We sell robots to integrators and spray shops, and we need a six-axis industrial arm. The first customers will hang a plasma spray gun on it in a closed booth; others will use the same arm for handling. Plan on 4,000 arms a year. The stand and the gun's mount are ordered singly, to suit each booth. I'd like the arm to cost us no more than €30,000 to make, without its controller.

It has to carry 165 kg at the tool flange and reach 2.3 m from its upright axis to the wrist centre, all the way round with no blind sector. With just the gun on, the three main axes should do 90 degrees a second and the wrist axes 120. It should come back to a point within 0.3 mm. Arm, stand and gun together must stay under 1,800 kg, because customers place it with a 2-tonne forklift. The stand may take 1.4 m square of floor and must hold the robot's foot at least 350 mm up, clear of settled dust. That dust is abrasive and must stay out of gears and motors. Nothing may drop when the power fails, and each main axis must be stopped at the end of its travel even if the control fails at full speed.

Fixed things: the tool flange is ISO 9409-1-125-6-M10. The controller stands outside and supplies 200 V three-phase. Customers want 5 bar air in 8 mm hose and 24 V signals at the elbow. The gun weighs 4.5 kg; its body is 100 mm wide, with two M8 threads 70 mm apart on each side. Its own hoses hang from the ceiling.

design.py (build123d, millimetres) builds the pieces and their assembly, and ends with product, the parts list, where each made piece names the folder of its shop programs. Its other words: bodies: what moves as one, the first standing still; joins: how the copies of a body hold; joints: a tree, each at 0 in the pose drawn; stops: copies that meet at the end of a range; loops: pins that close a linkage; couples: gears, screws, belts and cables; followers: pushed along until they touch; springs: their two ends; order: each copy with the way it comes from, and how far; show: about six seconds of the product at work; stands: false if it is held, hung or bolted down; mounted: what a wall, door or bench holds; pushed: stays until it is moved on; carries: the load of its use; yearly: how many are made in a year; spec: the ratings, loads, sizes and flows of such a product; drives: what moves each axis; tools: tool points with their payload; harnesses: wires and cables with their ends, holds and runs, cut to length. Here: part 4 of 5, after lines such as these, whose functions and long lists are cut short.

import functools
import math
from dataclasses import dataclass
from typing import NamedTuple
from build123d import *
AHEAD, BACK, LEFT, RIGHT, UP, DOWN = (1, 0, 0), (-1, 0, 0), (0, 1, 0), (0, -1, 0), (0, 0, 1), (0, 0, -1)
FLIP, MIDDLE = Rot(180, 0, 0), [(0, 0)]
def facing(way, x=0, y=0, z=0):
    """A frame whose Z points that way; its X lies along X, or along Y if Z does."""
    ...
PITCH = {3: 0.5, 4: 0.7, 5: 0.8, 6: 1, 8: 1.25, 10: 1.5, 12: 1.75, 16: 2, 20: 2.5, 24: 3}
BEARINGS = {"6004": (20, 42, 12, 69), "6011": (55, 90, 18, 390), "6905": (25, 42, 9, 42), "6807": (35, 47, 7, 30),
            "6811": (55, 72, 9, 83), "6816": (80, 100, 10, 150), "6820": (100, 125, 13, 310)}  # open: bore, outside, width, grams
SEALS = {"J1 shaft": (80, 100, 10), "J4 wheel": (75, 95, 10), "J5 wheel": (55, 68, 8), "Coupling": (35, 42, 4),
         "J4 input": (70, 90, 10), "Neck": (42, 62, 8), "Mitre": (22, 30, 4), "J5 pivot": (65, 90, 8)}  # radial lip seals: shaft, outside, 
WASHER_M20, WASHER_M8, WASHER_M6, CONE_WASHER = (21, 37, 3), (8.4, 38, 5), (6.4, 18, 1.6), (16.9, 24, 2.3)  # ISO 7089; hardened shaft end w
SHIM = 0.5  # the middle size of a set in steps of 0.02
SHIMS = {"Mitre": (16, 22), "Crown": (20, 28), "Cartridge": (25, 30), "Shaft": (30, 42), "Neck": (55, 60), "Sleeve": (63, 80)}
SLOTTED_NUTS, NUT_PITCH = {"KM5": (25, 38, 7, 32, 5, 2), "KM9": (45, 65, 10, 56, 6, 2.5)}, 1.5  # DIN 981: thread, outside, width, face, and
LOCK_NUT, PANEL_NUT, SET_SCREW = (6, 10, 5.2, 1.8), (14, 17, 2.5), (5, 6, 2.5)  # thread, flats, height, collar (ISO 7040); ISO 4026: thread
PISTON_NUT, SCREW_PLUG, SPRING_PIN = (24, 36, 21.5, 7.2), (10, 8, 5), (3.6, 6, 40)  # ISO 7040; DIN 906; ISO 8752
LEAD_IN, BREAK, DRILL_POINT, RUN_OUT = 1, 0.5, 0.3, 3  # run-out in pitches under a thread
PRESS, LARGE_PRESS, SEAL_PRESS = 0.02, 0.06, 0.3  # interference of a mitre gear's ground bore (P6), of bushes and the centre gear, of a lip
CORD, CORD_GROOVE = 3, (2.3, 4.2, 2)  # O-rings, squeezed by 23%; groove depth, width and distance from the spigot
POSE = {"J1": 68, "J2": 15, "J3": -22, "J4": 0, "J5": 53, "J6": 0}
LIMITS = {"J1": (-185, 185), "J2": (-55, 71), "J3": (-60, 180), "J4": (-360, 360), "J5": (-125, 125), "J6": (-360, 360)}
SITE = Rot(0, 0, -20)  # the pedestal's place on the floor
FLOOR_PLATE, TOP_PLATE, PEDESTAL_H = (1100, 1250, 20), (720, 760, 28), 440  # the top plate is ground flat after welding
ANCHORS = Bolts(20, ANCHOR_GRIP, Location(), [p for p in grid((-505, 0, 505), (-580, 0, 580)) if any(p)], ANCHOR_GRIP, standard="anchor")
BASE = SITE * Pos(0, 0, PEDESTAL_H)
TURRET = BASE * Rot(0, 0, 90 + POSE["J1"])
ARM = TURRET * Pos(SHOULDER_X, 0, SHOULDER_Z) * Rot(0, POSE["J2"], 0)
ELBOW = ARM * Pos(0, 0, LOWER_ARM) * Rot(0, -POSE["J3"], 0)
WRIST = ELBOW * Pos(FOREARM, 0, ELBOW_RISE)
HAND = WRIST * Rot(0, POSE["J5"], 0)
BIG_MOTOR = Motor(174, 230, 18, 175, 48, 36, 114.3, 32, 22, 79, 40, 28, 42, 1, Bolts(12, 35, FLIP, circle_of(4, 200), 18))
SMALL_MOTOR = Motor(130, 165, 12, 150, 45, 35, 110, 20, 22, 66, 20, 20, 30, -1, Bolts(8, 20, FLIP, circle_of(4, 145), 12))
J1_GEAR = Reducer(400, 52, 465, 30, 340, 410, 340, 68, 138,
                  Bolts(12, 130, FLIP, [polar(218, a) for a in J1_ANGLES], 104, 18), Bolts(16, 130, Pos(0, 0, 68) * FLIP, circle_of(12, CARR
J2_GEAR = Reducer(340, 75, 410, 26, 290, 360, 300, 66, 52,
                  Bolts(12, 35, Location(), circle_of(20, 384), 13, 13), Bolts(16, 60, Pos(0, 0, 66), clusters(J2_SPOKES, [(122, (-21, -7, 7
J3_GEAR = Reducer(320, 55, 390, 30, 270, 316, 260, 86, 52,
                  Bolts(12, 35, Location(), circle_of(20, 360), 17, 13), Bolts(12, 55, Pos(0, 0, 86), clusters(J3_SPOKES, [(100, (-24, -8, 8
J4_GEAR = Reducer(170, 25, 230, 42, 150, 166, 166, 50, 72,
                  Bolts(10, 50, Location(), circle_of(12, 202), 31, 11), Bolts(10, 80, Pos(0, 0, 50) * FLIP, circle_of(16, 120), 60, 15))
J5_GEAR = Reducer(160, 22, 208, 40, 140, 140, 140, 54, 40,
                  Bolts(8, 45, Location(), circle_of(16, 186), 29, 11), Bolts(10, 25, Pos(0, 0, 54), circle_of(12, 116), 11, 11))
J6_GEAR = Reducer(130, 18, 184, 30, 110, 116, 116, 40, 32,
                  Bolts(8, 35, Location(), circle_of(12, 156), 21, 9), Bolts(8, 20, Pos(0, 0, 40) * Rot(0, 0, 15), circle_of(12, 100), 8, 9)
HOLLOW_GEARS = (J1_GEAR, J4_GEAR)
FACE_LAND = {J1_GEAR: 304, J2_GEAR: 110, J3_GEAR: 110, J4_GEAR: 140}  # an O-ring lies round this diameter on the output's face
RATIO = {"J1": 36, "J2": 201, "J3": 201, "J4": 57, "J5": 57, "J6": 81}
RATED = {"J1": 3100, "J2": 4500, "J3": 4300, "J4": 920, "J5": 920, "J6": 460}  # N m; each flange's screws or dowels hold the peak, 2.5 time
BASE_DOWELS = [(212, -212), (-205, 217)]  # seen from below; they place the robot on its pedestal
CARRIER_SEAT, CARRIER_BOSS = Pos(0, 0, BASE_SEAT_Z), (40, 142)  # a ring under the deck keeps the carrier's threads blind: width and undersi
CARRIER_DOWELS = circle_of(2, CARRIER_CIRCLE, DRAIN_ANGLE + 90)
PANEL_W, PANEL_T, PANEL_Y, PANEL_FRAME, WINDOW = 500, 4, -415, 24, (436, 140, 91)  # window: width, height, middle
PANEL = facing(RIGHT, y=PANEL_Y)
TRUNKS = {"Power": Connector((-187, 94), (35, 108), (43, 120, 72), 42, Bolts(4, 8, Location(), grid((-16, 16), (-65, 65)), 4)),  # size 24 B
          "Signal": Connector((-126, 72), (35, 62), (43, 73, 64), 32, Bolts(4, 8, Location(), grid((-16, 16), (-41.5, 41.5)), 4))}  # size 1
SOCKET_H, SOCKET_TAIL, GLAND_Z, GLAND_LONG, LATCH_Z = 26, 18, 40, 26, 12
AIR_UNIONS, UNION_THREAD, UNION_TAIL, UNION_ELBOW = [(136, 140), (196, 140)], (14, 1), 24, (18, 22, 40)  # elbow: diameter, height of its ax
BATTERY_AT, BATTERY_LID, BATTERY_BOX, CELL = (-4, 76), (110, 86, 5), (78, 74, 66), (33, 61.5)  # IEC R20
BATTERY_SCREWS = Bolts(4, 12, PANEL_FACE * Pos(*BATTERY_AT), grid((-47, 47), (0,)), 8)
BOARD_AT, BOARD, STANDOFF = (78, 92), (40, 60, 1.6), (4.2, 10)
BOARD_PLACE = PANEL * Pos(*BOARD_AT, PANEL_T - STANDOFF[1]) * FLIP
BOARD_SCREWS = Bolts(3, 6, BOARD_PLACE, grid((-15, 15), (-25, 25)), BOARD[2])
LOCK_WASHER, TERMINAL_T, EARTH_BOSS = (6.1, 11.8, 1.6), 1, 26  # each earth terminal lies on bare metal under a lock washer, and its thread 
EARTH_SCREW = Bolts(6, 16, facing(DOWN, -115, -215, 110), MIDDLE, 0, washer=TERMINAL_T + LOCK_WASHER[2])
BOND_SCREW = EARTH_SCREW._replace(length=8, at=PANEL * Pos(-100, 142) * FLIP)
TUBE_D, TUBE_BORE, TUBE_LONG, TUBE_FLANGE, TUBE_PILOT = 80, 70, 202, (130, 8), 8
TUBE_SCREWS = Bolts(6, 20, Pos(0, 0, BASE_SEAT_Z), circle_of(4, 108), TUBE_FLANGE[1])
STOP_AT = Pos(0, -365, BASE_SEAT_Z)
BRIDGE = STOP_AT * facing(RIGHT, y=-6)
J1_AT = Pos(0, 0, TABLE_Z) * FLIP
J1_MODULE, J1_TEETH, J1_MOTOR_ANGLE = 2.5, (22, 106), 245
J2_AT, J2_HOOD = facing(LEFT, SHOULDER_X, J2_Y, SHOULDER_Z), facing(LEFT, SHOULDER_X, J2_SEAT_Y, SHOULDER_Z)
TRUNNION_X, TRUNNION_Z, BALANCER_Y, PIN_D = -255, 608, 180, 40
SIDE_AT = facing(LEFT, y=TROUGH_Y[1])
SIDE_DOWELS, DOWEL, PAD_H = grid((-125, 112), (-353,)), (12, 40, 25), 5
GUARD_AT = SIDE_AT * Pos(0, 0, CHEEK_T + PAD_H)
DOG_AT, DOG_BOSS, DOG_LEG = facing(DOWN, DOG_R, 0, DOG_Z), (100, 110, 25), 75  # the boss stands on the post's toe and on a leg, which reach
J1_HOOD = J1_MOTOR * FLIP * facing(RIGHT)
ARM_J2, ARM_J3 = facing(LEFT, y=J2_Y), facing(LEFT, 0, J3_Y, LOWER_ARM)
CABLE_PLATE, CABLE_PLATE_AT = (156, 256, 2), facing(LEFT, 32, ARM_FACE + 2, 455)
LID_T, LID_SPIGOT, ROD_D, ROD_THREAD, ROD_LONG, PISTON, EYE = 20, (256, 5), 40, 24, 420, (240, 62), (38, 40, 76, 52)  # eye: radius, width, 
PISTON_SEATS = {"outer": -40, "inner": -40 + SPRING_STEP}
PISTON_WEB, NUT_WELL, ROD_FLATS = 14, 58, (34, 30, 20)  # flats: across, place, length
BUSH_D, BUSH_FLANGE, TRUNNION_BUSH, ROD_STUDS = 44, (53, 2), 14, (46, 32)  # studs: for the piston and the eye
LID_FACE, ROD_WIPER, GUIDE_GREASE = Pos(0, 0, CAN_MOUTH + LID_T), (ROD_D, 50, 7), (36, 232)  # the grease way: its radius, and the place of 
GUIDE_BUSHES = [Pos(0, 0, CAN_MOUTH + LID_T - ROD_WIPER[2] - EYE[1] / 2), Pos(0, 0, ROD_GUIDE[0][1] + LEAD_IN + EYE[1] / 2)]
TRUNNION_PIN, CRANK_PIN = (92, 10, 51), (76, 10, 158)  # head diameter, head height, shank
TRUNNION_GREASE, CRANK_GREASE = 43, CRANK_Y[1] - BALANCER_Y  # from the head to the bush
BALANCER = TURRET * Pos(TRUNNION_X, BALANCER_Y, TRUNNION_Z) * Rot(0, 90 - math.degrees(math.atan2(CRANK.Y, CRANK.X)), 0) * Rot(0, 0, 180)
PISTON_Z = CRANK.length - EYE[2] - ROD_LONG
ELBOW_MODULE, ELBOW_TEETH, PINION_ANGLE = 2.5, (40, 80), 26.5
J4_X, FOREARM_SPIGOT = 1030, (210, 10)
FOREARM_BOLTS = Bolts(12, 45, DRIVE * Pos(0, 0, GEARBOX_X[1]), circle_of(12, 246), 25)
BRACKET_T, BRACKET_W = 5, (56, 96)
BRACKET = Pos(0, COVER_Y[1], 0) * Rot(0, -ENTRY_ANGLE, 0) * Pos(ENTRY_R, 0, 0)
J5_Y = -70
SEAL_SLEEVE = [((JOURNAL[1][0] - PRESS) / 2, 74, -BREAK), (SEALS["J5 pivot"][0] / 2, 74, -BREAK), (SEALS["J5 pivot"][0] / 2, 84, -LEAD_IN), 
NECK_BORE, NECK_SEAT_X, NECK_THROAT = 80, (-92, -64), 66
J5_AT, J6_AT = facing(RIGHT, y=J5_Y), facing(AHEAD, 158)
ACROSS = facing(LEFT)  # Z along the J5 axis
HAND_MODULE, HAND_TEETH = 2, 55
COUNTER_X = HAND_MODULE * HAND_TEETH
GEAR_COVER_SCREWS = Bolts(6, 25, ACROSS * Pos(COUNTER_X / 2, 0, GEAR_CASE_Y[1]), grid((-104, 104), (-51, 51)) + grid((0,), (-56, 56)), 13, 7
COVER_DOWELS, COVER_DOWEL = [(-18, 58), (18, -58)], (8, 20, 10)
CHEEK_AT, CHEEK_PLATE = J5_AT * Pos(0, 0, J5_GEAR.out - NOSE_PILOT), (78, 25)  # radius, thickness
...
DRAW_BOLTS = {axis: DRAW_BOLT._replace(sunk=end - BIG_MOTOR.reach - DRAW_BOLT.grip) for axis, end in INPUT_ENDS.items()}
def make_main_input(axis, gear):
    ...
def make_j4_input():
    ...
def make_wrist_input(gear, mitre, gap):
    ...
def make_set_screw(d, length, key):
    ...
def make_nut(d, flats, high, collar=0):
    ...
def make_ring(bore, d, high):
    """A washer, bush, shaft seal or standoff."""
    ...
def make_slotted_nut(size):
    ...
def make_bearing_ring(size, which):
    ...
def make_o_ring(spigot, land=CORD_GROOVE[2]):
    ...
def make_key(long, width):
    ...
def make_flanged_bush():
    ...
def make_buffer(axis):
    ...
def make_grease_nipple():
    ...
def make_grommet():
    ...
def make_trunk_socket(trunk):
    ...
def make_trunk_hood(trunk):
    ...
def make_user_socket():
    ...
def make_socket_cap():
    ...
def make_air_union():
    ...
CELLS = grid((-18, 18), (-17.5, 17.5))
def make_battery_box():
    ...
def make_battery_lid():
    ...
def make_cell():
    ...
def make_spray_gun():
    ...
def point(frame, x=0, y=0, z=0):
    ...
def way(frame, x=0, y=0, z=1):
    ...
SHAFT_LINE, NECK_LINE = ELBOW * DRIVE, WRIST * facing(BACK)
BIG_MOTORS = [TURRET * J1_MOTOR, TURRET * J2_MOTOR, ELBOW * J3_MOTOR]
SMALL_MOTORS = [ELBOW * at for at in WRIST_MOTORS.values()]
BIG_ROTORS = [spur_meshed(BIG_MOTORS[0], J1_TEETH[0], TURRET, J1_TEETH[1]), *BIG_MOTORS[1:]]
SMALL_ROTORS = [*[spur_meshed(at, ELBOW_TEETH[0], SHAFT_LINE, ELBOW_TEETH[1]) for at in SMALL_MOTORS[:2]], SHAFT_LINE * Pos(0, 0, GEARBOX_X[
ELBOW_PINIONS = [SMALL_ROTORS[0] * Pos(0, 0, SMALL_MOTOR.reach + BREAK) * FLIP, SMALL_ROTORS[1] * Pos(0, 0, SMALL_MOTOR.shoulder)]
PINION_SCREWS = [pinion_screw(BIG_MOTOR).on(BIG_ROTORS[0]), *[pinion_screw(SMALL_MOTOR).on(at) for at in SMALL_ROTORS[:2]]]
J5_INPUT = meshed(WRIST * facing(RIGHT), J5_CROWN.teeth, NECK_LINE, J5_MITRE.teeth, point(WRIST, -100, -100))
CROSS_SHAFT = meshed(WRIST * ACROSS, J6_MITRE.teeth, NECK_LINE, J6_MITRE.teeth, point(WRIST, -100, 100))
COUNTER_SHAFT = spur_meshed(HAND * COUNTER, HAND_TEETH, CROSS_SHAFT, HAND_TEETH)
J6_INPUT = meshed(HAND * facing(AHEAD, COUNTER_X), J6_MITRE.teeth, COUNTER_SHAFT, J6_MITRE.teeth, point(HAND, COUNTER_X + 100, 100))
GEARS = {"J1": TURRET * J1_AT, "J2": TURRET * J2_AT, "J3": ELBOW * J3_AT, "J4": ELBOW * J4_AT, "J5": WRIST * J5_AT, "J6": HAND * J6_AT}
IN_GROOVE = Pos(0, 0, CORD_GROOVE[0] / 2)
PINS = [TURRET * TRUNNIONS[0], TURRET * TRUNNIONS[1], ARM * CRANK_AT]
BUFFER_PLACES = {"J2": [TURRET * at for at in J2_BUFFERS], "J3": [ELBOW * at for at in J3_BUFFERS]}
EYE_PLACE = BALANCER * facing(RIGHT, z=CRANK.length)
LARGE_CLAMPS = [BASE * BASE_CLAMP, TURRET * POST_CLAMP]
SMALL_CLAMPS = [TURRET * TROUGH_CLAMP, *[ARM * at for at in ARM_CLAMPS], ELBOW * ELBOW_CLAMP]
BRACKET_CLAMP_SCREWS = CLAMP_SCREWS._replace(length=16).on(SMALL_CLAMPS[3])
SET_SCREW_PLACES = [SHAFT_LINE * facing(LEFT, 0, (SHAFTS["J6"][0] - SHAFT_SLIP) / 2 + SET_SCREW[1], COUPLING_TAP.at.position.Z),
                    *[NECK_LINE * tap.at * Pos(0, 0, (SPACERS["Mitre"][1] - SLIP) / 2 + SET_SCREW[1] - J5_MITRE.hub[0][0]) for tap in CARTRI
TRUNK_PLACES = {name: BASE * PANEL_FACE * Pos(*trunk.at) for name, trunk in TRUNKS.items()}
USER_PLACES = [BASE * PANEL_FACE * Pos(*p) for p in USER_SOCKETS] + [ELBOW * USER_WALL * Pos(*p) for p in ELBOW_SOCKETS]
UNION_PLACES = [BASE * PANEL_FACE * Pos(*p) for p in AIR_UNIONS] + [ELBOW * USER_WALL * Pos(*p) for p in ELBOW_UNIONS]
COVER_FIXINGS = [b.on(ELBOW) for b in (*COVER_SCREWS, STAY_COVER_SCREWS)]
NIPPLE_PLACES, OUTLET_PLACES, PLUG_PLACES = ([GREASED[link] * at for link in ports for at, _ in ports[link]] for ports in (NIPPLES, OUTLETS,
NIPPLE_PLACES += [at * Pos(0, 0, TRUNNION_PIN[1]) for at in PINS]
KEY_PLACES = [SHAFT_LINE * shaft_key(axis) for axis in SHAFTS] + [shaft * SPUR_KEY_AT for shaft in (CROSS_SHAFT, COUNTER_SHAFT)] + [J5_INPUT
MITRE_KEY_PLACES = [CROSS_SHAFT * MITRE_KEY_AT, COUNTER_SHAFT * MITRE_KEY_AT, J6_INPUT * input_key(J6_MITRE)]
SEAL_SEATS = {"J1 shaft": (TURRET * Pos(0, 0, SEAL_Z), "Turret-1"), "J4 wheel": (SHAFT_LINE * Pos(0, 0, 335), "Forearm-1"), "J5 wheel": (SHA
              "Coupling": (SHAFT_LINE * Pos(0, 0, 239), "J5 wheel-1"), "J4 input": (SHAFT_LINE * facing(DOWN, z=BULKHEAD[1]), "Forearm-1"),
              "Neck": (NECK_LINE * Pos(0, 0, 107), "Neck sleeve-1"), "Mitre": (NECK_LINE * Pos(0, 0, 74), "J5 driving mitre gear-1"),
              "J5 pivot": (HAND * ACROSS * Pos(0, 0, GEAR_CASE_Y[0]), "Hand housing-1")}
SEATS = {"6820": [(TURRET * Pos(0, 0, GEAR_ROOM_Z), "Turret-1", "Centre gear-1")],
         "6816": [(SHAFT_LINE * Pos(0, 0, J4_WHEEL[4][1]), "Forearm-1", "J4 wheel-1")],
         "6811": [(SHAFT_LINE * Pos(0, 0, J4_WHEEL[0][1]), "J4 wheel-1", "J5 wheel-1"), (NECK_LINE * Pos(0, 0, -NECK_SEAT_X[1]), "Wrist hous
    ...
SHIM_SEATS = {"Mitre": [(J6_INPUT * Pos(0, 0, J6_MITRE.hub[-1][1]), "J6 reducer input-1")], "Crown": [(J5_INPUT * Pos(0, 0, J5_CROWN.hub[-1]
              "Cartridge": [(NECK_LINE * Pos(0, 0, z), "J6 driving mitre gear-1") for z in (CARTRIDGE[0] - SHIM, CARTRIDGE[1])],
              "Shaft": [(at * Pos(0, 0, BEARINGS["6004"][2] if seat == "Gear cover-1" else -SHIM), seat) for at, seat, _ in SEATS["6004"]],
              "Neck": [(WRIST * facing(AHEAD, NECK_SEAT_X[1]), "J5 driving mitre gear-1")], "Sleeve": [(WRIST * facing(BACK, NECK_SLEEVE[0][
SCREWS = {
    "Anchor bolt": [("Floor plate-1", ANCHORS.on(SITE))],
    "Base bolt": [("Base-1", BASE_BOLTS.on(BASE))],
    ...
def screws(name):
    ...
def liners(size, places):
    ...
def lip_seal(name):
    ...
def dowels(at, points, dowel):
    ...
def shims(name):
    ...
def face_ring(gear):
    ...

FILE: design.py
def races(size, which):
    return [at * make_bearing_ring(size, which) for at, _, _ in SEATS[size]]


if __name__ == "__main__":
    assembly = Compound(children=[
        SITE * make_floor_plate(),  # Floor plate-1
        SITE * make_column(),  # Column-1
        BASE * make_top_plate(),  # Top plate-1
        *[SITE * Pos(*p, FLOOR_PLATE[2]) * make_ring(*WASHER_M20) for p in ANCHORS.points],  # Anchor washer
        BASE * make_base(),  # Base-1
        BASE * PANEL * make_connector_panel(),  # Connector panel-1
        TRUNK_PLACES["Power"] * make_trunk_socket(TRUNKS["Power"]),  # Power socket-1
        TRUNK_PLACES["Power"] * Pos(0, 0, SOCKET_H) * make_trunk_hood(TRUNKS["Power"]),  # Power plug-1
        TRUNK_PLACES["Signal"] * make_trunk_socket(TRUNKS["Signal"]),  # Signal socket-1
        TRUNK_PLACES["Signal"] * Pos(0, 0, SOCKET_H) * make_trunk_hood(TRUNKS["Signal"]),  # Signal plug-1
        *[BASE * b.at * Pos(0, 0, TERMINAL_T) * make_ring(*LOCK_WASHER) for b in (EARTH_SCREW, BOND_SCREW)],  # Lock washer
        *[at * make_user_socket() for at in USER_PLACES],  # User socket
        USER_PLACES[0] * make_socket_cap(),  # Socket cap-1
        *[at * make_air_union() for at in UNION_PLACES],  # Air union
        *[at * Pos(0, 0, -PANEL_T) * FLIP * make_nut(*PANEL_NUT) for at in UNION_PLACES[:2]],  # Union nut
        BASE * BATTERY_SCREWS.at * make_battery_box(),  # Battery box-1
        BASE * BATTERY_SCREWS.at * make_battery_lid(),  # Battery lid-1
        *[BASE * BATTERY_SCREWS.at * Pos(*p, BATTERY_SCREWS.grip - BATTERY_LID[2] - CELL[1]) * make_cell() for p in CELLS],  # Cell
        BASE * BOARD_PLACE * make_backup_board(),  # Backup board-1
        *[BASE * BOARD_PLACE * Pos(*p, -STANDOFF[1]) * make_ring(BOARD_SCREWS.d, *STANDOFF) for p in BOARD_SCREWS.points],  # Standoff
        BASE * TUBE_SCREWS.at * make_cable_tube(),  # Cable tube-1
        BASE * TUBE_SCREWS.at * make_turned(TUBE_LINER),  # Tube liner-1
        BASE * TUBE_SCREWS.at * FLIP * IN_GROOVE * make_o_ring(TUBE_D, 0),  # Tube O-ring-1
        BASE * STOP_AT * make_swing_stop(),  # Swing stop-1
        BASE * STOP_AT * make_turned(PIVOT),  # Stop pivot-1
        BASE * BRIDGE * make_stop_bridge(),  # Stop bridge-1
        BASE * J1_AT * make_reducer_output(J1_GEAR),  # J1 reducer carrier-1
        face_ring(J1_GEAR),  # Base O-ring-1
        *[face_ring(gear) for gear in (J2_GEAR, J3_GEAR)],  # Hub O-ring
        face_ring(J4_GEAR),  # Carrier O-ring-1
        *[b.at * Pos(*p, b.grip) * make_ring(*CONE_WASHER) for _, b in SCREWS["J1 carrier screw"] for p in b.points],  # Conical washer
        GEARS["J1"] * make_reducer_case(J1_GEAR),  # J1 reducer case-1
        TURRET * make_input_sleeve(CENTRE_HUB, J1_GEAR.bore, J1_INPUT[1:], J1_INPUT[::2], TUBE_D + 4, 10),  # J1 reducer input-1
        GEARS["J1"] * IN_GROOVE * make_o_ring(J1_GEAR.spigot),  # J1 O-ring-1
        TURRET * make_centre_gear(),  # Centre gear-1
        TURRET * CENTRE_KEY_AT * make_key(CENTRE_KEY[0], 10),  # Centre key-1
        BIG_ROTORS[0] * make_spur_gear(J1_PINION, J1_MODULE, J1_TEETH[0], 10),  # J1 pinion-1
        TURRET * make_turret(),  # Turret-1
        TURRET * DOG_AT * make_stop_dog(),  # Stop dog-1
        TURRET * make_side_plate(),  # Side plate-1
        *[pin for at, points in ((TURRET * SIDE_AT, SIDE_DOWELS), (HAND * CHEEK_AT, CHEEK_DOWELS), (BASE * FLIP, BASE_DOWELS), (BASE * CARRIER_SEAT, CARRIER_DOWELS)) for pin in dowels(at, points, DOWEL)],  # Dowel
        TURRET * GUARD_AT * make_cable_guard(),  # Cable guard-1
        TURRET * J1_HOOD * make_j1_motor_hood(),  # J1 motor hood-1
        TURRET * J2_HOOD * make_j2_motor_hood(),  # J2 motor hood-1
        *[at * make_motor_stator(BIG_MOTOR) for at in BIG_MOTORS],  # Main motor stator
        *[at * make_motor_rotor(BIG_MOTOR) for at in BIG_ROTORS],  # Main motor rotor
        *[at * make_motor_brake(BIG_MOTOR) for at in BIG_MOTORS],  # Main motor brake
        *[at * make_motor_encoder(BIG_MOTOR) for at in BIG_MOTORS],  # Main motor encoder
        *[at * FLIP * IN_GROOVE * make_o_ring(BIG_MOTOR.pilot) for at in BIG_MOTORS],  # Main motor O-ring
        *[b.at * Pos(0, 0, BREAK) * make_ring(*WASHER_M8) for b in PINION_SCREWS],  # Pinion washer
        GEARS["J2"] * make_reducer_case(J2_GEAR),  # J2 reducer case-1
        ARM * ARM_J2 * make_reducer_output(J2_GEAR),  # J2 reducer output-1
        BIG_ROTORS[1] * make_main_input("J2", J2_GEAR),  # J2 reducer input-1
        GEARS["J2"] * IN_GROOVE * make_o_ring(J2_GEAR.spigot),  # J2 O-ring-1
        *[at * make_buffer("J2") for at in BUFFER_PLACES["J2"]],  # Large buffer
        *[at * make_buffer("J3") for at in BUFFER_PLACES["J3"]],  # Buffer
        ARM * make_lower_arm(),  # Lower arm-1
        ARM * CABLE_PLATE_AT * make_cable_plate(),  # Cable plate-1
        *[at * facing(RIGHT) * make_cable_clamp("large") for at in LARGE_CLAMPS],  # Large cable clamp
        *[at * facing(RIGHT) * make_cable_clamp("small") for at in SMALL_CLAMPS],  # Small cable clamp
        *liners("large", LARGE_CLAMPS),  # Large clamp liner
        *liners("small", SMALL_CLAMPS),  # Small clamp liner
        BALANCER * make_balancer_can(),  # Balancer can-1
        BALANCER * make_balancer_lid(),  # Balancer lid-1
        BALANCER * Pos(0, 0, PISTON_Z) * make_balancer_rod(),  # Balancer rod-1
        BALANCER * Pos(0, 0, PISTON_Z) * make_turned(PISTON_PROFILE),  # Balancer piston-1
        BALANCER * facing(DOWN, z=PISTON_Z - PISTON_WEB) * make_nut(*PISTON_NUT),  # Piston nut-1
        EYE_PLACE * make_rod_eye(),  # Rod eye-1

        EYE_PLACE * EYE_CUTS[2].at * FLIP * make_ring(*SPRING_PIN),  # Spring pin-1
        BALANCER * Pos(0, 0, PISTON_Z + PISTON_SEATS["outer"]) * make_spring("outer"),  # Outer spring-1
        BALANCER * Pos(0, 0, PISTON_Z + PISTON_SEATS["inner"]) * make_spring("inner"),  # Inner spring-1
        *[BALANCER * at * make_flanged_bush() for at in CAN_SIDES],  # Trunnion bush
        *[at * Pos(0, 0, -EYE[1] / 2) * make_ring(PIN_D, BUSH_D + LARGE_PRESS, EYE[1]) for at in (*[BALANCER * bush for bush in GUIDE_BUSHES], EYE_PLACE)],  # Rod bush
        BALANCER * LID_FACE * FLIP * make_ring(ROD_D - SEAL_PRESS, ROD_WIPER[1] + SEAL_PRESS, ROD_WIPER[2]),  # Rod wiper-1
        *[at * make_pin(TRUNNION_PIN, TRUNNION_GREASE) for at in PINS[:2]],  # Trunnion pin
        PINS[2] * make_pin(CRANK_PIN, CRANK_GREASE),  # Crank pin-1
        GEARS["J3"] * make_reducer_case(J3_GEAR),  # J3 reducer case-1
        ARM * ARM_J3 * make_reducer_output(J3_GEAR),  # J3 reducer output-1
        BIG_ROTORS[2] * make_main_input("J3", J3_GEAR),  # J3 reducer input-1
        GEARS["J3"] * IN_GROOVE * make_o_ring(J3_GEAR.spigot),  # J3 O-ring-1
        ELBOW * make_elbow_housing(),  # Elbow housing-1
        ELBOW * facing(RIGHT) * make_elbow_cover(),  # Elbow cover-1
        ELBOW * facing(AHEAD) * make_elbow_cover_end(),  # Elbow cover end-1
        ELBOW * make_cover_strip(),  # Cover strip-1
        *[b.at * Pos(*p, b.grip) * make_ring(*WASHER_M6) for b in COVER_FIXINGS for p in b.points],  # Cover washer
        ELBOW * STAY_AT * make_cover_stay(),  # Cover stay-1
        ELBOW * BRACKET * make_elbow_bracket(),  # Elbow bracket-1
        *[BRACKET_CLAMP_SCREWS.at * Pos(*p, -BRACKET_T) * FLIP * make_nut(*LOCK_NUT) for p in BRACKET_CLAMP_SCREWS.points],  # Lock nut
        ELBOW * BRACKET * ACROSS * make_grommet(),  # Grommet-1
        *[at * make_motor_stator(SMALL_MOTOR) for at in SMALL_MOTORS],  # Wrist motor stator
        *[at * make_motor_rotor(SMALL_MOTOR) for at in SMALL_ROTORS],  # Wrist motor rotor
        *[at * make_motor_brake(SMALL_MOTOR) for at in SMALL_MOTORS],  # Wrist motor brake
        *[at * make_motor_encoder(SMALL_MOTOR) for at in SMALL_MOTORS],  # Wrist motor encoder
        *[at * FLIP * IN_GROOVE * make_o_ring(SMALL_MOTOR.pilot) for at in SMALL_MOTORS],  # Wrist motor O-ring
        *[at * make_spur_gear(ELBOW_PINION, ELBOW_MODULE, ELBOW_TEETH[0]) for at in ELBOW_PINIONS],  # Elbow pinion
        SHAFT_LINE * make_spur_gear(J4_WHEEL, ELBOW_MODULE, ELBOW_TEETH[1], seat=SHAFTS["J4"][0]),  # J4 wheel-1
        SHAFT_LINE * make_spur_gear(J5_WHEEL, ELBOW_MODULE, ELBOW_TEETH[1], seat=SHAFTS["J5"][0]),  # J5 wheel-1
        SHAFT_LINE * make_coupling(),  # J6 coupling-1
        *[at * make_set_screw(*SET_SCREW) for at in SET_SCREW_PLACES],  # Set screw
        SHAFT_LINE * make_drive_shaft("J4"),  # J4 drive tube-1
        SHAFT_LINE * make_drive_shaft("J5"),  # J5 drive tube-1
        SHAFT_LINE * make_drive_shaft("J6"),  # J6 drive shaft-1
        SHAFT_LINE * NEEDLE_SEAT.at * Pos(0, 0, -NEEDLE_DEEP) * make_ring(NEEDLE[0], NEEDLE[1] + PRESS, NEEDLE[2]),  # Needle bearing-1
        *[at * make_key(KEY_LONG, 6) for at in KEY_PLACES],  # Key
        *[at * make_key(KEY_LONG, J6_MITRE.key) for at in MITRE_KEY_PLACES],  # Mitre key
        SHAFT_LINE * make_forearm(),  # Forearm-1
        ELBOW * FOREARM_BOLTS.at * FLIP * IN_GROOVE * make_o_ring(FOREARM_SPIGOT[0], 0),  # Forearm O-ring-1
        GEARS["J4"] * make_reducer_case(J4_GEAR),  # J4 reducer case-1
        GEARS["J4"] * make_reducer_output(J4_GEAR),  # J4 reducer output-1
        SHAFT_LINE * make_j4_input(),  # J4 reducer input-1
        GEARS["J4"] * IN_GROOVE * make_o_ring(J4_GEAR.spigot),  # J4 O-ring-1
        WRIST * make_wrist_housing(),  # Wrist housing-1
        WRIST * facing(AHEAD) * make_turned(NECK_SLEEVE),  # Neck sleeve-1
        WRIST * facing(BACK, NECK_SEAT_X[0]) * IN_GROOVE * make_o_ring(BEARINGS["6811"][1], 0),  # Neck O-ring-1
        WRIST * ACROSS * make_turned(SEAL_SLEEVE),  # Seal sleeve-1
        NECK_LINE * make_mitre_gear(J5_MITRE),  # J5 driving mitre gear-1
        J5_INPUT * make_mitre_gear(J5_CROWN),  # J5 driven mitre gear-1
        NECK_LINE * make_mitre_gear(J6_DRIVER),  # J6 driving mitre gear-1
        NECK_LINE * make_turned(spacer_profile("Neck")),  # Neck spacer-1
        NECK_LINE * make_turned(spacer_profile("Mitre")),  # Mitre spacer-1
        NECK_LINE * Pos(0, 0, -NECK_SEAT_X[0]) * make_ring(*THRUST_WASHER),  # Thrust washer-1
        NECK_LINE * Pos(0, 0, THRUST_WASHER[2] - NECK_SEAT_X[0]) * make_slotted_nut("KM9"),  # J5 bearing nut-1
        NECK_LINE * Pos(0, 0, CARTRIDGE[1] + SHIM) * make_slotted_nut("KM5"),  # J6 bearing nut-1
        *shims("Mitre"),  # Mitre shim
        *shims("Crown"),  # Crown shim
        *shims("Cartridge"),  # Cartridge shim
        *shims("Shaft"),  # Shaft shim
        *shims("Neck"),  # Neck shim
        *shims("Sleeve"),  # Sleeve shim
        *[at * make_mitre_gear(J6_MITRE) for at in (CROSS_SHAFT, COUNTER_SHAFT, J6_INPUT)],  # J6 mitre gear
        GEARS["J5"] * make_reducer_case(J5_GEAR),  # J5 reducer case-1
        HAND * J5_AT * make_reducer_output(J5_GEAR),  # J5 reducer output-1
        J5_INPUT * make_wrist_input(J5_GEAR, J5_CROWN, -J5_Y),  # J5 reducer input-1
        GEARS["J5"] * IN_GROOVE * make_o_ring(J5_GEAR.spigot),  # J5 O-ring-1
        GEARS["J6"] * make_reducer_case(J6_GEAR),  # J6 reducer case-1
        GEARS["J6"] * make_reducer_output(J6_GEAR),  # J6 reducer output-1
        J6_INPUT * make_wrist_input(J6_GEAR, J6_MITRE, J6_AT.position.X - COUNTER_X),  # J6 reducer input-1
        GEARS["J6"] * IN_GROOVE * make_o_ring(J6_GEAR.spigot),  # J6 O-ring-1
        *[at * make_wrist_shaft() for at in (CROSS_SHAFT, COUNTER_SHAFT)],  # Wrist shaft
        *[at * make_spur_gear(WRIST_SPUR, HAND_MODULE, HAND_TEETH) for at in (CROSS_SHAFT, COUNTER_SHAFT)],  # Wrist spur gear
        HAND * make_hand_housing(),  # Hand housing-1
        HAND * GEAR_COVER_AT * make_gear_cover(),  # Gear cover-1
        *dowels(HAND * GEAR_COVER_SCREWS.at, COVER_DOWELS, COVER_DOWEL),  # Cover dowel
        HAND * CHEEK_AT * make_hand_cheek(),  # Hand cheek-1
        HAND * TOOL * make_tool_flange(),  # Tool flange-1
        HAND * TOOL * make_gun_plate(),  # Gun plate-1
        HAND * TOOL * make_turned(CENTRING_RING),  # Centring ring-1
        *dowels(HAND * TOOL, TOOL_DOWEL_AT, TOOL_DOWEL),  # Tool dowel
        *[HAND * TOOL * CRADLE * Rot(0, turn, 0) * make_gun_cradle() for turn in (0, 180)],  # Gun cradle
        HAND * TOOL * GUN_AT * make_spray_gun(),  # Spray gun-1
        *[at * make_grease_nipple() for at in NIPPLE_PLACES],  # Grease nipple
        *[at * make_set_screw(*SCREW_PLUG) for at in PLUG_PLACES[:-2]],  # Screw plug
        *[at * make_set_screw(*SCREW_PLUG) for at in PLUG_PLACES[-2:]],  # Hub plug
        lip_seal("J1 shaft"),  # J1 shaft seal-1
        lip_seal("J4 wheel"),  # J4 wheel seal-1
        lip_seal("J5 wheel"),  # J5 wheel seal-1
        lip_seal("Coupling"),  # Coupling seal-1
        lip_seal("J4 input"),  # J4 input seal-1
        lip_seal("Neck"),  # Neck seal-1
        lip_seal("Mitre"),  # Mitre seal-1
        lip_seal("J5 pivot"),  # J5 pivot seal-1
        *races("6820", "outer"),  # Bearing 6820 outer ring
        *races("6820", "inner"),  # Bearing 6820 inner ring
        *races("6816", "outer"),  # Bearing 6816 outer ring
        *races("6816", "inner"),  # Bearing 6816 inner ring
        *races("6811", "outer"),  # Bearing 6811 outer ring
        *races("6811", "inner"),  # Bearing 6811 inner ring
        *races("6807", "outer"),  # Bearing 6807 outer ring
        *races("6807", "inner"),  # Bearing 6807 inner ring
        *races("6905", "outer"),  # Bearing 6905 outer ring
        *races("6905", "inner"),  # Bearing 6905 inner ring
        *races("6011", "outer"),  # Bearing 6011 outer ring
        *races("6011", "inner"),  # Bearing 6011 inner ring
        *races("6004", "outer"),  # Bearing 6004 outer ring
        *races("6004", "inner"),  # Bearing 6004 inner ring
        *screws("Anchor bolt"),  # Anchor bolt
        *screws("Base bolt"),  # Base bolt
        *screws("Earth screw"),  # Earth screw
        *screws("Panel earth screw"),  # Panel earth screw
        *screws("Socket screw"),  # Socket screw
        *screws("Battery screw"),  # Battery screw
        *screws("Board screw"),  # Board screw
        *screws("Tube screw"),  # Tube screw
        *screws("Stop screw"),  # Stop screw
        *screws("J1 carrier screw"),  # J1 carrier screw
        *screws("J1 case screw"),  # J1 case screw
        *screws("Main case screw"),  # Main case screw
        *screws("Main motor screw"),  # Main motor screw
        *screws("J2 hub screw"),  # J2 hub screw
        *screws("Draw bolt"),  # Draw bolt
        *screws("Buffer screw"),  # Buffer screw
        *screws("J3 hub screw"),  # J3 hub screw
        *screws("Side plate screw"),  # Side plate screw
        *screws("Screw M12x45"),  # Screw M12x45
        *screws("Screw M6x16"),  # Screw M6x16
        *screws("Screw M8x20"),  # Screw M8x20
        *screws("J4 case screw"),  # J4 case screw
        *screws("J4 output screw"),  # J4 output screw
        *screws("J5 case screw"),  # J5 case screw
        *screws("J6 case screw"),  # J6 case screw
        *screws("Cheek screw"),  # Cheek screw
        *screws("Screw M10x25"),  # Screw M10x25
        *screws("Gear cover screw"),  # Gear cover screw
        *screws("Stay screw"),  # Stay screw
        *screws("Screw M8x16"),  # Screw M8x16
        *screws("Pinion screw"),  # Pinion screw
        *screws("Screw M6x12"),  # Screw M6x12
        *screws("Seal bolt"),  # Seal bolt
    ])


# ---- Pieces
YELLOW, ORANGE, GREY, BLACK = "#f2d00c paint", "#e8a600 paint", "#45494b paint", "blackened steel"
IRON, STEEL, SHEET, GEAR_STEEL, LIGHT = "ductile iron", "mild steel S235", "steel DC01", "case-hardening steel 16MnCr5", "aluminium A356"
MADE = [(STEEL, ORANGE, ["Floor plate", "Column", "Top plate"]),
        (IRON, GREY, ["Base"]),
        (STEEL, GREY, ["Connector panel", "Stop bridge"]),
        ("steel C45", "#5a6268 paint", ["Swing stop", "Stop pivot"]),
        (IRON, YELLOW, ["Turret", "Side plate", "Lower arm", "Balancer can", "Balancer lid", "Elbow housing", "Hand cheek"]),
        (LIGHT, YELLOW, ["Forearm", "Wrist housing", "Hand housing", "Gear cover"]),
        (SHEET, YELLOW, ["Cable guard", "J1 motor hood", "J2 motor hood", "Cable plate", "Large cable clamp", "Small cable clamp", "Elbow cover", "Elbow cover end"]),
        (STEEL, YELLOW, ["Elbow bracket"]),
        (STEEL, BLACK, ["Cover stay", "Neck sleeve"]),
        ("structural steel S355", BLACK, ["Stop dog"]),
        ("steel C45", BLACK, ["Cable tube", "Balancer piston", "Rod eye", "Tool flange", "Centring ring", "J4 drive tube", "J5 drive tube", "J6 drive shaft"]),
        ("alloy steel 42CrMo4", BLACK, ["Trunnion pin", "Crank pin", "J6 coupling", "Wrist shaft", "Neck spacer", "Mitre spacer"]),
        ("alloy steel 42CrMo4", "chrome", ["Balancer rod"]),
        ("bearing steel 100Cr6", "ground steel", ["Seal sleeve"]),
        (GEAR_STEEL, "hardened steel", ["Centre gear", "J1 pinion", "Elbow pinion", "J4 wheel", "J5 wheel", "Wrist spur gear"]),
        ("spring steel", BLACK, ["Outer spring", "Inner spring"]),
        ("aluminium 5052-H32", "aluminium", ["Gun plate", "Gun cradle"]),
        ("acetal (POM)", "white plastic", ["Tube liner"]),
        ("rubber NBR", "black rubber", ["Large clamp liner", "Small clamp liner"]),
        ("FR4", "green", ["Backup board"])]


def copies(name, *numbers):
    return [f"{name}-{k}" for k in numbers]


def threads(*cuts):
    return [{"male": False, "d": h.d, "pitch": h.pitch, "from": point(h.at, *p), "to": point(h.at, *p, -h.depth)}
            for h in cuts if h.kind.startswith("tapped") for p in h.points]


def male_thread(d, pitch, z0, z1):
    return {"male": True, "d": d, "pitch": pitch, "from": [0, 0, z0], "to": [0, 0, z1]}


def bought(name, material, finish, grams, listed=()):
    return {"bought": name, "material": material, "finish": finish, "grams": grams, **({"threads": listed} if listed else {})}


def motor_pieces(name, motor, rating, grams, holding=""):
    sold = f"AC servo motor {motor.square} frame, 200 V {rating}, with 90 V spring brake{holding} and absolute encoder"
    return {f"{name} stator": bought(sold, "steel", "black paint", grams[0]),
            f"{name} rotor": bought(sold, "steel", "bright steel", grams[1], threads(pinion_screw(motor).tapped())),
            f"{name} brake": bought(sold, "steel", "black paint", grams[2]),
            f"{name} encoder": bought(sold, "PBT-GF30", "#c0281e plastic", grams[3]),
            f"{name} O-ring": o_ring(motor.pilot)}


def reducer_pieces(axis, gear, grams, finish, output="output"):
    sold = f"{'hollow ' * (gear in HOLLOW_GEARS)}two-stage cycloidal reducer with main{' and input' * (gear in (J5_GEAR, J6_GEAR))} bearings and output seals, {RATIO[axis]} to 1, {RATED[axis]} N m"
    return {f"{axis} reducer case": bought(sold, "hardened steel", finish, grams[0], threads(case_holes(gear))),
            f"{axis} reducer {output}": bought(sold, "hardened steel", "black paint", grams[1], threads(output_holes(gear))),
            f"{axis} reducer input": bought(sold, "hardened steel", "ground steel", grams[2])}


def slotted_nut(size, grams):
    thread, d, wide, *_ = SLOTTED_NUTS[size]
    return bought(f"self-locking slotted bearing nut {size}, M{thread}x{NUT_PITCH}, {d} x {wide}", "steel", "bright steel", grams, [male_thread(thread, NUT_PITCH, 0, wide) | {"male": False}])


def o_ring(spigot, land=CORD_GROOVE[2]):
    return {"bought": f"ORING {spigot + 2 * land:g}x{CORD}"}


PIECES = {name: {"folder": name.lower().replace(" ", "_"), "material": material, "finish": finish} for material, finish, names in MADE for name in names}
PIECES["Balancer rod"]["threads"] = [male_thread(ROD_THREAD, PITCH[ROD_THREAD], *span) for span in ((-ROD_STUDS[0], 0), (ROD_LONG, ROD_LONG + ROD_STUDS[1]))]
PIECES["Rod eye"]["threads"] = threads(EYE_CUTS[1])
PIECES |= {name: {"bought": f"{sets[0][1].standard} M{sets[0][1].d}x{sets[0][1].length}"} for name, sets in SCREWS.items()}
PIECES["Side plate screw"]["finish"] = PIECES["Main case screw"]["finish"] = YELLOW
PIECES["Battery screw"]["finish"] = "zinc steel"
PIECES |= {f"{name} seal": bought(f"radial lip seal {shaft} x {d} x {wide}, NBR", "rubber", "black rubber", round((d ** 2 - shaft ** 2) * wide / 650)) for name, (shaft, d, wide) in SEALS.items()}
PIECES |= {f"Bearing {size} {which} ring": bought(f"deep groove ball bearing {size}, {bore} x {d} x {wide}", "bearing steel", "ground steel", round(grams * share))
           for size, (bore, d, wide, grams) in BEARINGS.items() for which, share in (("outer", 0.7), ("inner", 0.3))}
PIECES |= {
    **motor_pieces("Main motor", BIG_MOTOR, "5.5 kW 30 N m 4000 rpm", (13500, 7500, 3600, 400), " of 45 N m"),  # it holds J2 with the outer spring broken
    **motor_pieces("Wrist motor", SMALL_MOTOR, "2.7 kW 12 N m 4000 rpm", (8400, 4000, 2300, 300)),
    **reducer_pieces("J1", J1_GEAR, (36000, 50000, 5000), "black paint", "carrier"),
    **reducer_pieces("J2", J2_GEAR, (20000, 34000, 2000), YELLOW),
    **reducer_pieces("J3", J3_GEAR, (16500, 29700, 1800), YELLOW),
    **reducer_pieces("J4", J4_GEAR, (5500, 5700, 1300), "black paint"),
    **reducer_pieces("J5", J5_GEAR, (5600, 6400, 500), "black paint"),
    **reducer_pieces("J6", J6_GEAR, (3900, 3200, 300), "black paint"),
    "J1 O-ring": o_ring(J1_GEAR.spigot), "J2 O-ring": o_ring(J2_GEAR.spigot), "J3 O-ring": o_ring(J3_GEAR.spigot),
    "J4 O-ring": o_ring(J4_GEAR.spigot), "J5 O-ring": o_ring(J5_GEAR.spigot), "J6 O-ring": o_ring(J6_GEAR.spigot),
    "Base O-ring": o_ring(FACE_LAND[J1_GEAR]), "Hub O-ring": o_ring(FACE_LAND[J2_GEAR]), "Carrier O-ring": o_ring(FACE_LAND[J4_GEAR]),
    "Tube O-ring": o_ring(TUBE_D, 0), "Forearm O-ring": o_ring(FOREARM_SPIGOT[0], 0), "Neck O-ring": o_ring(BEARINGS["6811"][1], 0),
    "Conical washer": bought("serrated conical spring washer for cap screw M16, 16.9 x 24 x 2.3, hardened to 45 HRC", "spring steel", BLACK, 4),
    "Cover washer": bought("large washer for M6, ISO 7093, 6.4 x 18 x 1.6", "steel", YELLOW, 3),
    "Thrust washer": bought("hardened support washer 45 x 60 x 2", "hardened steel", "ground steel", 19),
    **{f"{name} shim": bought(f"shim ring {bore} x {d} x {SHIM}, steel, picked from a set", "steel", "bright steel", round((d ** 2 - bore ** 2) * SHIM / 162, 1)) for name, (bore, d) in SHIMS.items()},
    "J5 bearing nut": slotted_nut("KM9", 120), "J6 bearing nut": slotted_nut("KM5", 28),
    "Union nut": bought("thin panel nut M14x1, hexagon 17, 2.5 thick, brass", "brass", "nickel", 2, [male_thread(*UNION_THREAD, 0, PANEL_NUT[2]) | {"male": False}]),
    "Lock nut": {"bought": "ISO7040 M6"}, "Piston nut": {"bought": "ISO7040 M24"}, "Set screw": {"bought": "ISO4026 M5x6"},
    "Spring pin": bought("roll pin 6 x 40, ISO 8752", "spring steel", BLACK, 5),
    "J5 driving mitre gear": bought("mitre bevel gear, module 3, 26 teeth, long threaded hub with involute spline, 33 teeth, module 1, 25 degrees", "hardened steel", "ground steel", 870,
                                    [male_thread(SLOTTED_NUTS["KM9"][0], NUT_PITCH, J5_MITRE.hub[4][1], J5_MITRE.hub[5][1]), *threads(*CARTRIDGE_TAPS)]),
    "J5 driven mitre gear": bought("mitre bevel gear, module 3, 26 teeth, bore 20 P6 with keyway", "hardened steel", "ground steel", 580),
    "J6 driving mitre gear": bought("mitre bevel gear, module 2.5, 20 teeth, capped, threaded hub with involute spline, 16 teeth, module 1, 25 degrees", "hardened steel", "ground steel", 200,
                                    [male_thread(SLOTTED_NUTS["KM5"][0], NUT_PITCH, CARTRIDGE[1] - NUT_PITCH, J6_DRIVER.hub[3][1])]),
    "J6 mitre gear": bought("mitre bevel gear, module 2.5, 20 teeth, bore 16 P6 with keyway", "hardened steel", "ground steel", 170),
    "Trunnion bush": bought("flanged composite bush 40 x 44 x 16", "bronze", "bronze", 45),
    "Needle bearing": bought("drawn cup needle bearing HK1816 2RS, 18 x 24 x 16, sealed and greased for life", "bearing steel", "bright steel", 18),
    "Rod wiper": bought("rod wiper seal 40 x 50 x 7, NBR in a steel case", "rubber", "black rubber", 14),
    "Cover strip": bought("self-adhesive EPDM foam strip 10 x 4", "foam", "black rubber", 16),
    "Rod bush": bought("wrapped composite bush 40 x 44 x 40", "bronze", "bronze", 80),
    "Key": bought("parallel key DIN6885 A 6 x 6 x 20, steel C45", "steel C45", "bright steel", 5),
    "Mitre key": bought("parallel key DIN6885 A 5 x 5 x 20, steel C45", "steel C45", "bright steel", 4),
    "Centre key": bought("parallel key DIN6885 A 10 x 8 x 25, steel C45", "steel C45", "bright steel", 15),
    "Buffer": bought("stop buffer 60 x 60 x 80, urethane 95 Shore A on a steel plate", "polyurethane", "black rubber", 480),
    "Large buffer": bought("crush buffer 70 x 60 x 100, aluminium honeycomb of 450 kg/m3 on a steel plate, 160 kN", "aluminium", "black paint", 400),
    "Grommet": bought("rubber grommet for a 60 hole", "rubber", "black rubber", 20),
    "Grease nipple": bought("straight lubricating nipple M10x1", "zinc steel", "zinc steel", 6, [male_thread(10, 1, -5.5, 0)]),
    "Screw plug": bought("taper screw plug DIN906 M10x1, steel, hexagon socket 5", "steel", "zinc steel", 4, [male_thread(*PORT_THREAD, -SCREW_PLUG[1], 0)]),
    "Lock washer": bought("spring lock washer M6, DIN 127 B, 6.1 x 11.8 x 1.6", "zinc steel", "zinc steel", 1),
    "Pinion washer": bought("shaft end washer 8.4 x 38 x 5, hardened to 45 HRC", "hardened steel", BLACK, 42),
    "Anchor bolt": bought("stud anchor for concrete, size 20, with its hexagon, the part above the floor", "zinc steel", "zinc steel", 210),
    "Anchor washer": {"bought": "ISO7089 M20"}, "Standoff": {"bought": "STANDOFF M3x10"},
    "Dowel": bought("hardened dowel pin 12 m6 x 40, steel, ISO 8734", "hardened steel", "ground steel", 35), "Cover dowel": {"bought": "ISO2338 8x20"}, "Tool dowel": {"bought": "ISO2338 10x20"},
    "Power socket": bought("heavy-duty bulkhead socket, size 24 B, with locking levers, six modules (9 x 40 A, 12 x 16 A, 12 x 10 A) and two earth screws, 250 V", "aluminium", "#8d9094 paint", 420),
    "Power plug": bought("heavy-duty hood plug, size 24 B, side entry with EMC gland, 250 V", "aluminium", "#9a9c9f paint", 520),
    "Signal socket": bought("heavy-duty bulkhead socket, size 10 B, with locking levers, 42 x 10 A, 250 V", "aluminium", "#8d9094 paint", 220),
    "Signal plug": bought("heavy-duty hood plug, size 10 B, side entry with EMC gland, 250 V", "aluminium", "#9a9c9f paint", 260),
    "Socket cap": bought("push-in dust cap for the signal socket", "PP", "#85898c plastic", 20),
    "User socket": bought("flanged signal socket, 12 pins", "aluminium", "#85898c paint", 60),
    "Air union": bought("bulkhead push-in swivel elbow for 8 hose, M14x1", "brass", "#e8e6dc plastic", 45, [male_thread(*UNION_THREAD, -11, 0)]),
    "Battery box": bought("panel battery box for 4 D cells, with lid and leads", "ABS", "black plastic", 140),
    "Battery lid": bought("panel battery box for 4 D cells, with lid and leads", "ABS", "black plastic", 45),
    "Cell": bought("alkaline cell, size D, 1.5 V", "steel", "#b8862b paint", 140),
    "Spray gun": bought("plasma spray gun, machine mount", "brass", "#2b2120 plastic", 4500, threads(*[b.tapped(GUN_AT) for b in GUN_SCREWS])),
}
PIECES["Hub plug"] = PIECES["Screw plug"] | {"finish": YELLOW}


# ---- What moves as one
def motor_case(name, k):
    return [f"{name} {part}-{k}" for part in ("stator", "brake", "encoder")]


def screw_sets():
    """Each set's copies, with the piece that it holds."""
    for name, sets in SCREWS.items():
        done = 0
        for holds, bolts in sets:
            yield holds, bolts, copies(name, *range(done + 1, done + 1 + len(bolts.points)))
            done += len(bolts.points)


LIP_SEATS = [(f"{name} seal-1", seat) for name, (_, seat) in SEAL_SEATS.items()]
RACE_SEATS = [(f"Bearing {size} {which} ring-{k}", seat) for size, seats in SEATS.items() for k, (_, *pair) in enumerate(seats, 1) for which, seat in zip(("outer", "inner"), pair)]
SHIMMED = [(f"{name} shim-{k}", seat) for name, seats in SHIM_SEATS.items() for k, (_, seat) in enumerate(seats, 1)]
BODIES = {
    "base": ["Base-1"],
    "swing stop": ["Swing stop-1"],
    "turret": ["Turret-1", "J1 reducer case-1", "J1 O-ring-1", "Stop dog-1", "Side plate-1", *copies("Dowel", 1, 2), "Cable guard-1", "J1 motor hood-1", "J2 motor hood-1",
               *motor_case("Main motor", 1), *motor_case("Main motor", 2), *copies("Main motor O-ring", 1, 2), "J2 reducer case-1", "J2 O-ring-1", *copies("Large buffer", 1, 2),
               *copies("Trunnion pin", 1, 2), "Large cable clamp-2", "Large clamp liner-2", "Small cable clamp-1", "Small clamp liner-1", *copies("Grease nipple", 1, 2, 8, 9)],
    "J1 gear": ["Centre gear-1", "Centre key-1", "J1 reducer input-1"],
    "J1 rotor": ["Main motor rotor-1", "J1 pinion-1", "Pinion washer-1"],
    "J2 rotor": ["Main motor rotor-2", "J2 reducer input-1"],
    "lower arm": ["Lower arm-1", "J2 reducer output-1", "J3 reducer output-1", *copies("Hub O-ring", 1, 2), *copies("Hub plug", 1, 2), "Crank pin-1", "Grease nipple-10",
                  "Cable plate-1", *copies("Small cable clamp", 2, 3), *copies("Small clamp liner", 2, 3)],
    "balancer": ["Balancer can-1", "Balancer lid-1", *copies("Trunnion bush", 1, 2), *copies("Rod bush", 1, 2), "Rod wiper-1", "Grease nipple-7", "Screw plug-4", "Outer spring-1", "Inner spring-1"],
    "balancer rod": ["Balancer rod-1", "Balancer piston-1", "Piston nut-1", "Rod eye-1", "Spring pin-1", "Rod bush-3"],
    "forearm": ["Elbow housing-1", "Forearm-1", "J3 reducer case-1", "J3 O-ring-1", "J4 reducer case-1", "J4 O-ring-1", *motor_case("Main motor", 3), "Main motor O-ring-3",
                *[c for k in (1, 2, 3) for c in motor_case("Wrist motor", k)], *copies("Wrist motor O-ring", 1, 2, 3), "Elbow cover-1", "Elbow cover end-1", "Cover stay-1",
                "Elbow bracket-1", "Grommet-1", "Small cable clamp-4", "Small clamp liner-4", *copies("Lock nut", 1, 2), "Forearm O-ring-1", *copies("Buffer", 1, 2),
                *copies("User socket", 3, 4), *copies("Air union", 3, 4), *copies("Grease nipple", 3, 4, 6), "Screw plug-1", "Cover strip-1", *copies("Cover washer", *range(1, 7))],
    "J3 rotor": ["Main motor rotor-3", "J3 reducer input-1"],
    "J4 rotor": ["Wrist motor rotor-1", "Elbow pinion-1", "Pinion washer-2"],
    "J5 rotor": ["Wrist motor rotor-2", "Elbow pinion-2", "Pinion washer-3"],
    "J4 shaft": ["J4 wheel-1", "J4 drive tube-1", "Key-1", "J4 reducer input-1"],
    "J5 wheel": ["J5 wheel-1"],

    "J5 shaft": ["J5 drive tube-1", "Needle bearing-1", "Key-2", "J5 driving mitre gear-1", "Thrust washer-1", "J5 bearing nut-1", "Mitre spacer-1", *copies("Set screw", 2, 3)],
    "J6 rotor": ["Wrist motor rotor-3"],
    "J6 shaft": ["J6 coupling-1", "Set screw-1", "J6 drive shaft-1", "Key-3", "J6 driving mitre gear-1", "J6 bearing nut-1"],
    "wrist": ["Wrist housing-1", "J4 reducer output-1", "Carrier O-ring-1", "Neck sleeve-1", "Neck spacer-1", "Neck O-ring-1", "Seal sleeve-1", "Screw plug-2", "J5 reducer case-1", "J5 O-ring-1"],
    "J5 input": ["J5 driven mitre gear-1", "Key-6", "J5 reducer input-1"],
    "cross shaft": ["Wrist shaft-1", "Key-4", "Mitre key-1", "J6 mitre gear-1"],
    "cross gear": ["Wrist spur gear-1"],
    "hand": ["Hand housing-1", "Hand cheek-1", *copies("Dowel", 3, 4), "Gear cover-1", *copies("Cover dowel", 1, 2), "Grease nipple-5", "Screw plug-3",
             "J5 reducer output-1", "J6 reducer case-1", "J6 O-ring-1"],
    "counter shaft": ["Wrist shaft-2", "Key-5", "Mitre key-2", "J6 mitre gear-2", "Wrist spur gear-2"],
    "J6 input": ["J6 mitre gear-3", "Mitre key-3", "J6 reducer input-1"],
    "flange": ["Tool flange-1", "J6 reducer output-1", "Gun plate-1", "Centring ring-1", "Tool dowel-1", *copies("Gun cradle", 1, 2), "Spray gun-1"],
}
for members in BODIES.values():
    members += [race for race, seat in RACE_SEATS + LIP_SEATS + SHIMMED if seat in members] + [c for holds, _, names in screw_sets() if holds in members for c in names]

WELDED = [("Floor plate-1", "Column-1"), ("Column-1", "Top plate-1"), ("Elbow cover-1", "Elbow cover end-1")]  # MAG fillets; the cover by TIG
PRESSED = [*RACE_SEATS, *LIP_SEATS, ("Rod wiper-1", "Balancer lid-1"), ("Rod bush-3", "Rod eye-1"), ("Spring pin-1", "Rod eye-1"), ("Seal sleeve-1", "Wrist housing-1"),
           ("Tube liner-1", "Cable tube-1"), ("Socket cap-1", "User socket-1"), ("Centring ring-1", "Gun plate-1"), ("Tool dowel-1", "Gun plate-1"), *[(c, "Base-1") for c in copies("Dowel", 5, 6, 7, 8)],
           *[(c, "Hand housing-1") for c in copies("Dowel", 3, 4) + copies("Cover dowel", 1, 2)],
           *[(f"{name}-{k}", seat) for name, seat in (("Trunnion bush", "Balancer can-1"), ("Rod bush", "Balancer lid-1"), ("Dowel", "Turret-1")) for k in (1, 2)],
           *[(c, "Connector panel-1") for c in copies("Standoff", 1, 2, 3, 4)],  # they clinch themselves into the sheet
           ("Needle bearing-1", "J5 drive tube-1"), ("Centre gear-1", "J1 reducer input-1"), ("J5 driven mitre gear-1", "J5 reducer input-1"),
           *zip(copies("J6 mitre gear", 1, 2, 3), ("Wrist shaft-1", "Wrist shaft-2", "J6 reducer input-1"))]


def hinge(name, on, moves, frame, **more):
    return {"name": name, "type": "hinge", "on": on, "moves": moves, "at": point(frame), "axis": way(frame), **more}


def main_axis(name, on, moves, frame):
    held = {"after": {other: 0 for other in POSE if other != name}} if name in WRIST_MOTORS else {}
    return hinge(name, on, moves, frame, range=[limit - POSE[name] for limit in LIMITS[name]], **held)


def move(seconds, *angles):
    return {"move": dict(zip(POSE, angles)), "seconds": seconds}


def spray(*angles):
    return move(0.6, *angles) | {"steady": True}


def geared(follows, drive, ratio, *between):
    return {"follows": follows, "drive": drive, "ratio": ratio, "between": list(between)}


def reduced(follows, axis, sense, output="output"):
    return {**geared(follows, axis, sense * RATIO[axis], f"{axis} reducer input-1", f"{axis} reducer {output}-1"), "unit": True}


def drive(axis, motor, k, speed, **more):
    return {"joint": axis, "by": [f"{motor} stator-{k}", f"{motor} rotor-{k}"], "rated": RATED[axis], "peak": 2.5 * RATED[axis], "speed": speed, "brake": True, **more}


# ---- Order of assembly
def put(names, frame=None, travel=300):
    """A step; the pieces come in along the frame's Z."""
    step = {"put": [names] if isinstance(names, str) else names}
    return step | {"from": way(frame), "travel": travel} if frame is not None else step


def screw_down(*held):
    return [put(names, bolts.at, bolts.length + bolts.sunk + 5) for holds, bolts, names in screw_sets() if holds in held]


def fit(name, frame, travel=300):
    return [put(name, frame, travel), *screw_down(name)]


def group(name, *steps):
    return {"group": name, "steps": list(steps)}


def led(names, frame, *moves):
    """A step of several straight moves, from the place outward."""
    return {"put": names, "path": [[a - b for a, b in zip(point(frame, *move), point(frame))] for move in moves]}


def screw_from_side(held):
    """Screws under an overhang: each comes in toward the middle of its circle, then goes down."""
    return [led([name], bolts.at, (0, 0, bolts.length + bolts.sunk + 5), (2 * x, 2 * y, 0))
            for holds, bolts, names in screw_sets() if holds == held for name, (x, y) in zip(names, bolts.points)]


def bearing(size, k):
    return [f"Bearing {size} {which} ring-{k}" for which in ("outer", "inner")]


def reducer(axis, *more, output="output"):
    """The input gears of J2 and J3 come loose, and go in on their motors."""
    parts = ["case", output] + ["input"] * (axis not in DRAW_BOLTS)
    return group(f"{axis} reducer", put([f"{axis} reducer {part}-1" for part in parts]), put(f"{axis} O-ring-1", GEARS[axis] * FLIP), *more)


def fit_motor(name, k, at, *on_shaft):
    geared_end = [step for piece in on_shaft for step in fit(piece, at)]
    return [group(f"{name} {k}", put([*motor_case(name, k), f"{name} rotor-{k}"]), put(f"{name} O-ring-{k}", at), *geared_end),
            put(f"@{name} {k}", at * FLIP, 600), *screw_down(f"{name} stator-{k}")]


def keyed(shaft, key, *first):
    return group(shaft, put(shaft), *first, put(f"Key-{key}", KEY_PLACES[key - 1], 60))


def sealed(piece, frame, travel, *seals):
    """A piece takes its lip seals on the bench, each from its own side, and then goes on."""
    return [group(piece, put(piece), *[put(f"{name} seal-1", side) for name, side in seals]), put(f"@{piece}", frame, travel)]


PANEL_OUT, ARM_OUT = BASE * PANEL, ARM * ACROSS
ORDER = [
    put("Floor plate-1"), put("Column-1", BASE), put("Top plate-1", BASE), put(copies("Anchor washer", *range(1, 9)), BASE, 500), *screw_down("Floor plate-1"),
    group("robot",
          # Base and J1
          put("Base-1"), put("Swing stop-1", BASE), *fit("Stop pivot-1", BASE), *fit("Stop bridge-1", BASE), put("Tube O-ring-1", BASE), *fit("Cable tube-1", BASE), put("Tube liner-1", BASE),
          put(copies("Dowel", 7, 8), BASE), reducer("J1", put("Base O-ring-1", GEARS["J1"]), output="carrier"), put("@J1 reducer", BASE),
          put(copies("Conical washer", *range(1, 13)), BASE), *screw_down("J1 reducer carrier-1"),
          group("centre gear", put("Centre gear-1"), put("Centre key-1", TURRET * CENTRE_KEY_AT), put(bearing("6820", 1), BASE)), put("@centre gear", BASE),
          group("turret", put("Turret-1"), put("J1 shaft seal-1", BASE * FLIP), *fit("Stop dog-1", TURRET * DOG_AT)), put("@turret", BASE), *screw_down("Turret-1"),
          *fit_motor("Main motor", 1, BIG_MOTORS[0], "J1 pinion-1", "Pinion washer-1"),
          # J2 and the balancer
          reducer("J2", put("Hub O-ring-1", ARM_OUT)), put("@J2 reducer", ARM_OUT, 600), *screw_down("J2 reducer case-1"),
          *fit("Large buffer-1", ARM_OUT, 500), *fit("Large buffer-2", ARM_OUT, 500), *fit("Lower arm-1", ARM_OUT, 500), put(copies("Hub plug", 1, 2), ARM_OUT),
          *fit("Grease nipple-1", NIPPLE_PLACES[0], 600), *fit("Grease nipple-2", NIPPLE_PLACES[1], 500), *fit_motor("Main motor", 2, BIG_MOTORS[1], "J2 reducer input-1"),
          # The eye is tightened against the rod's flats and pinned; a press holds the springs while the piston's nut is tightened against the eye, and the caged pack slides into the can.
          # A fork between lid and eye holds the rod out until the pins are in
          group("balancer", put("Balancer can-1"), *[put(f"Trunnion bush-{k}", BALANCER * at) for k, at in enumerate(CAN_SIDES, 1)],
                group("spring pack", put("Rod eye-1"), put("Rod bush-3", ARM_OUT), put("Balancer rod-1", BALANCER * FLIP), put("Spring pin-1", ARM_OUT),
                      group("lid", put("Balancer lid-1"), put("Rod bush-1", BALANCER), put("Rod bush-2", BALANCER * FLIP), put("Rod wiper-1", BALANCER),
                            put("Grease nipple-7", BALANCER), put("Screw plug-4", PLUG_PLACES[3])),
                      *[put(name, BALANCER * FLIP, 600) for name in ("@lid", "Inner spring-1", "Outer spring-1", "Balancer piston-1", "Piston nut-1")]),
                put("@spring pack", BALANCER, 600), *screw_down("Balancer lid-1")),
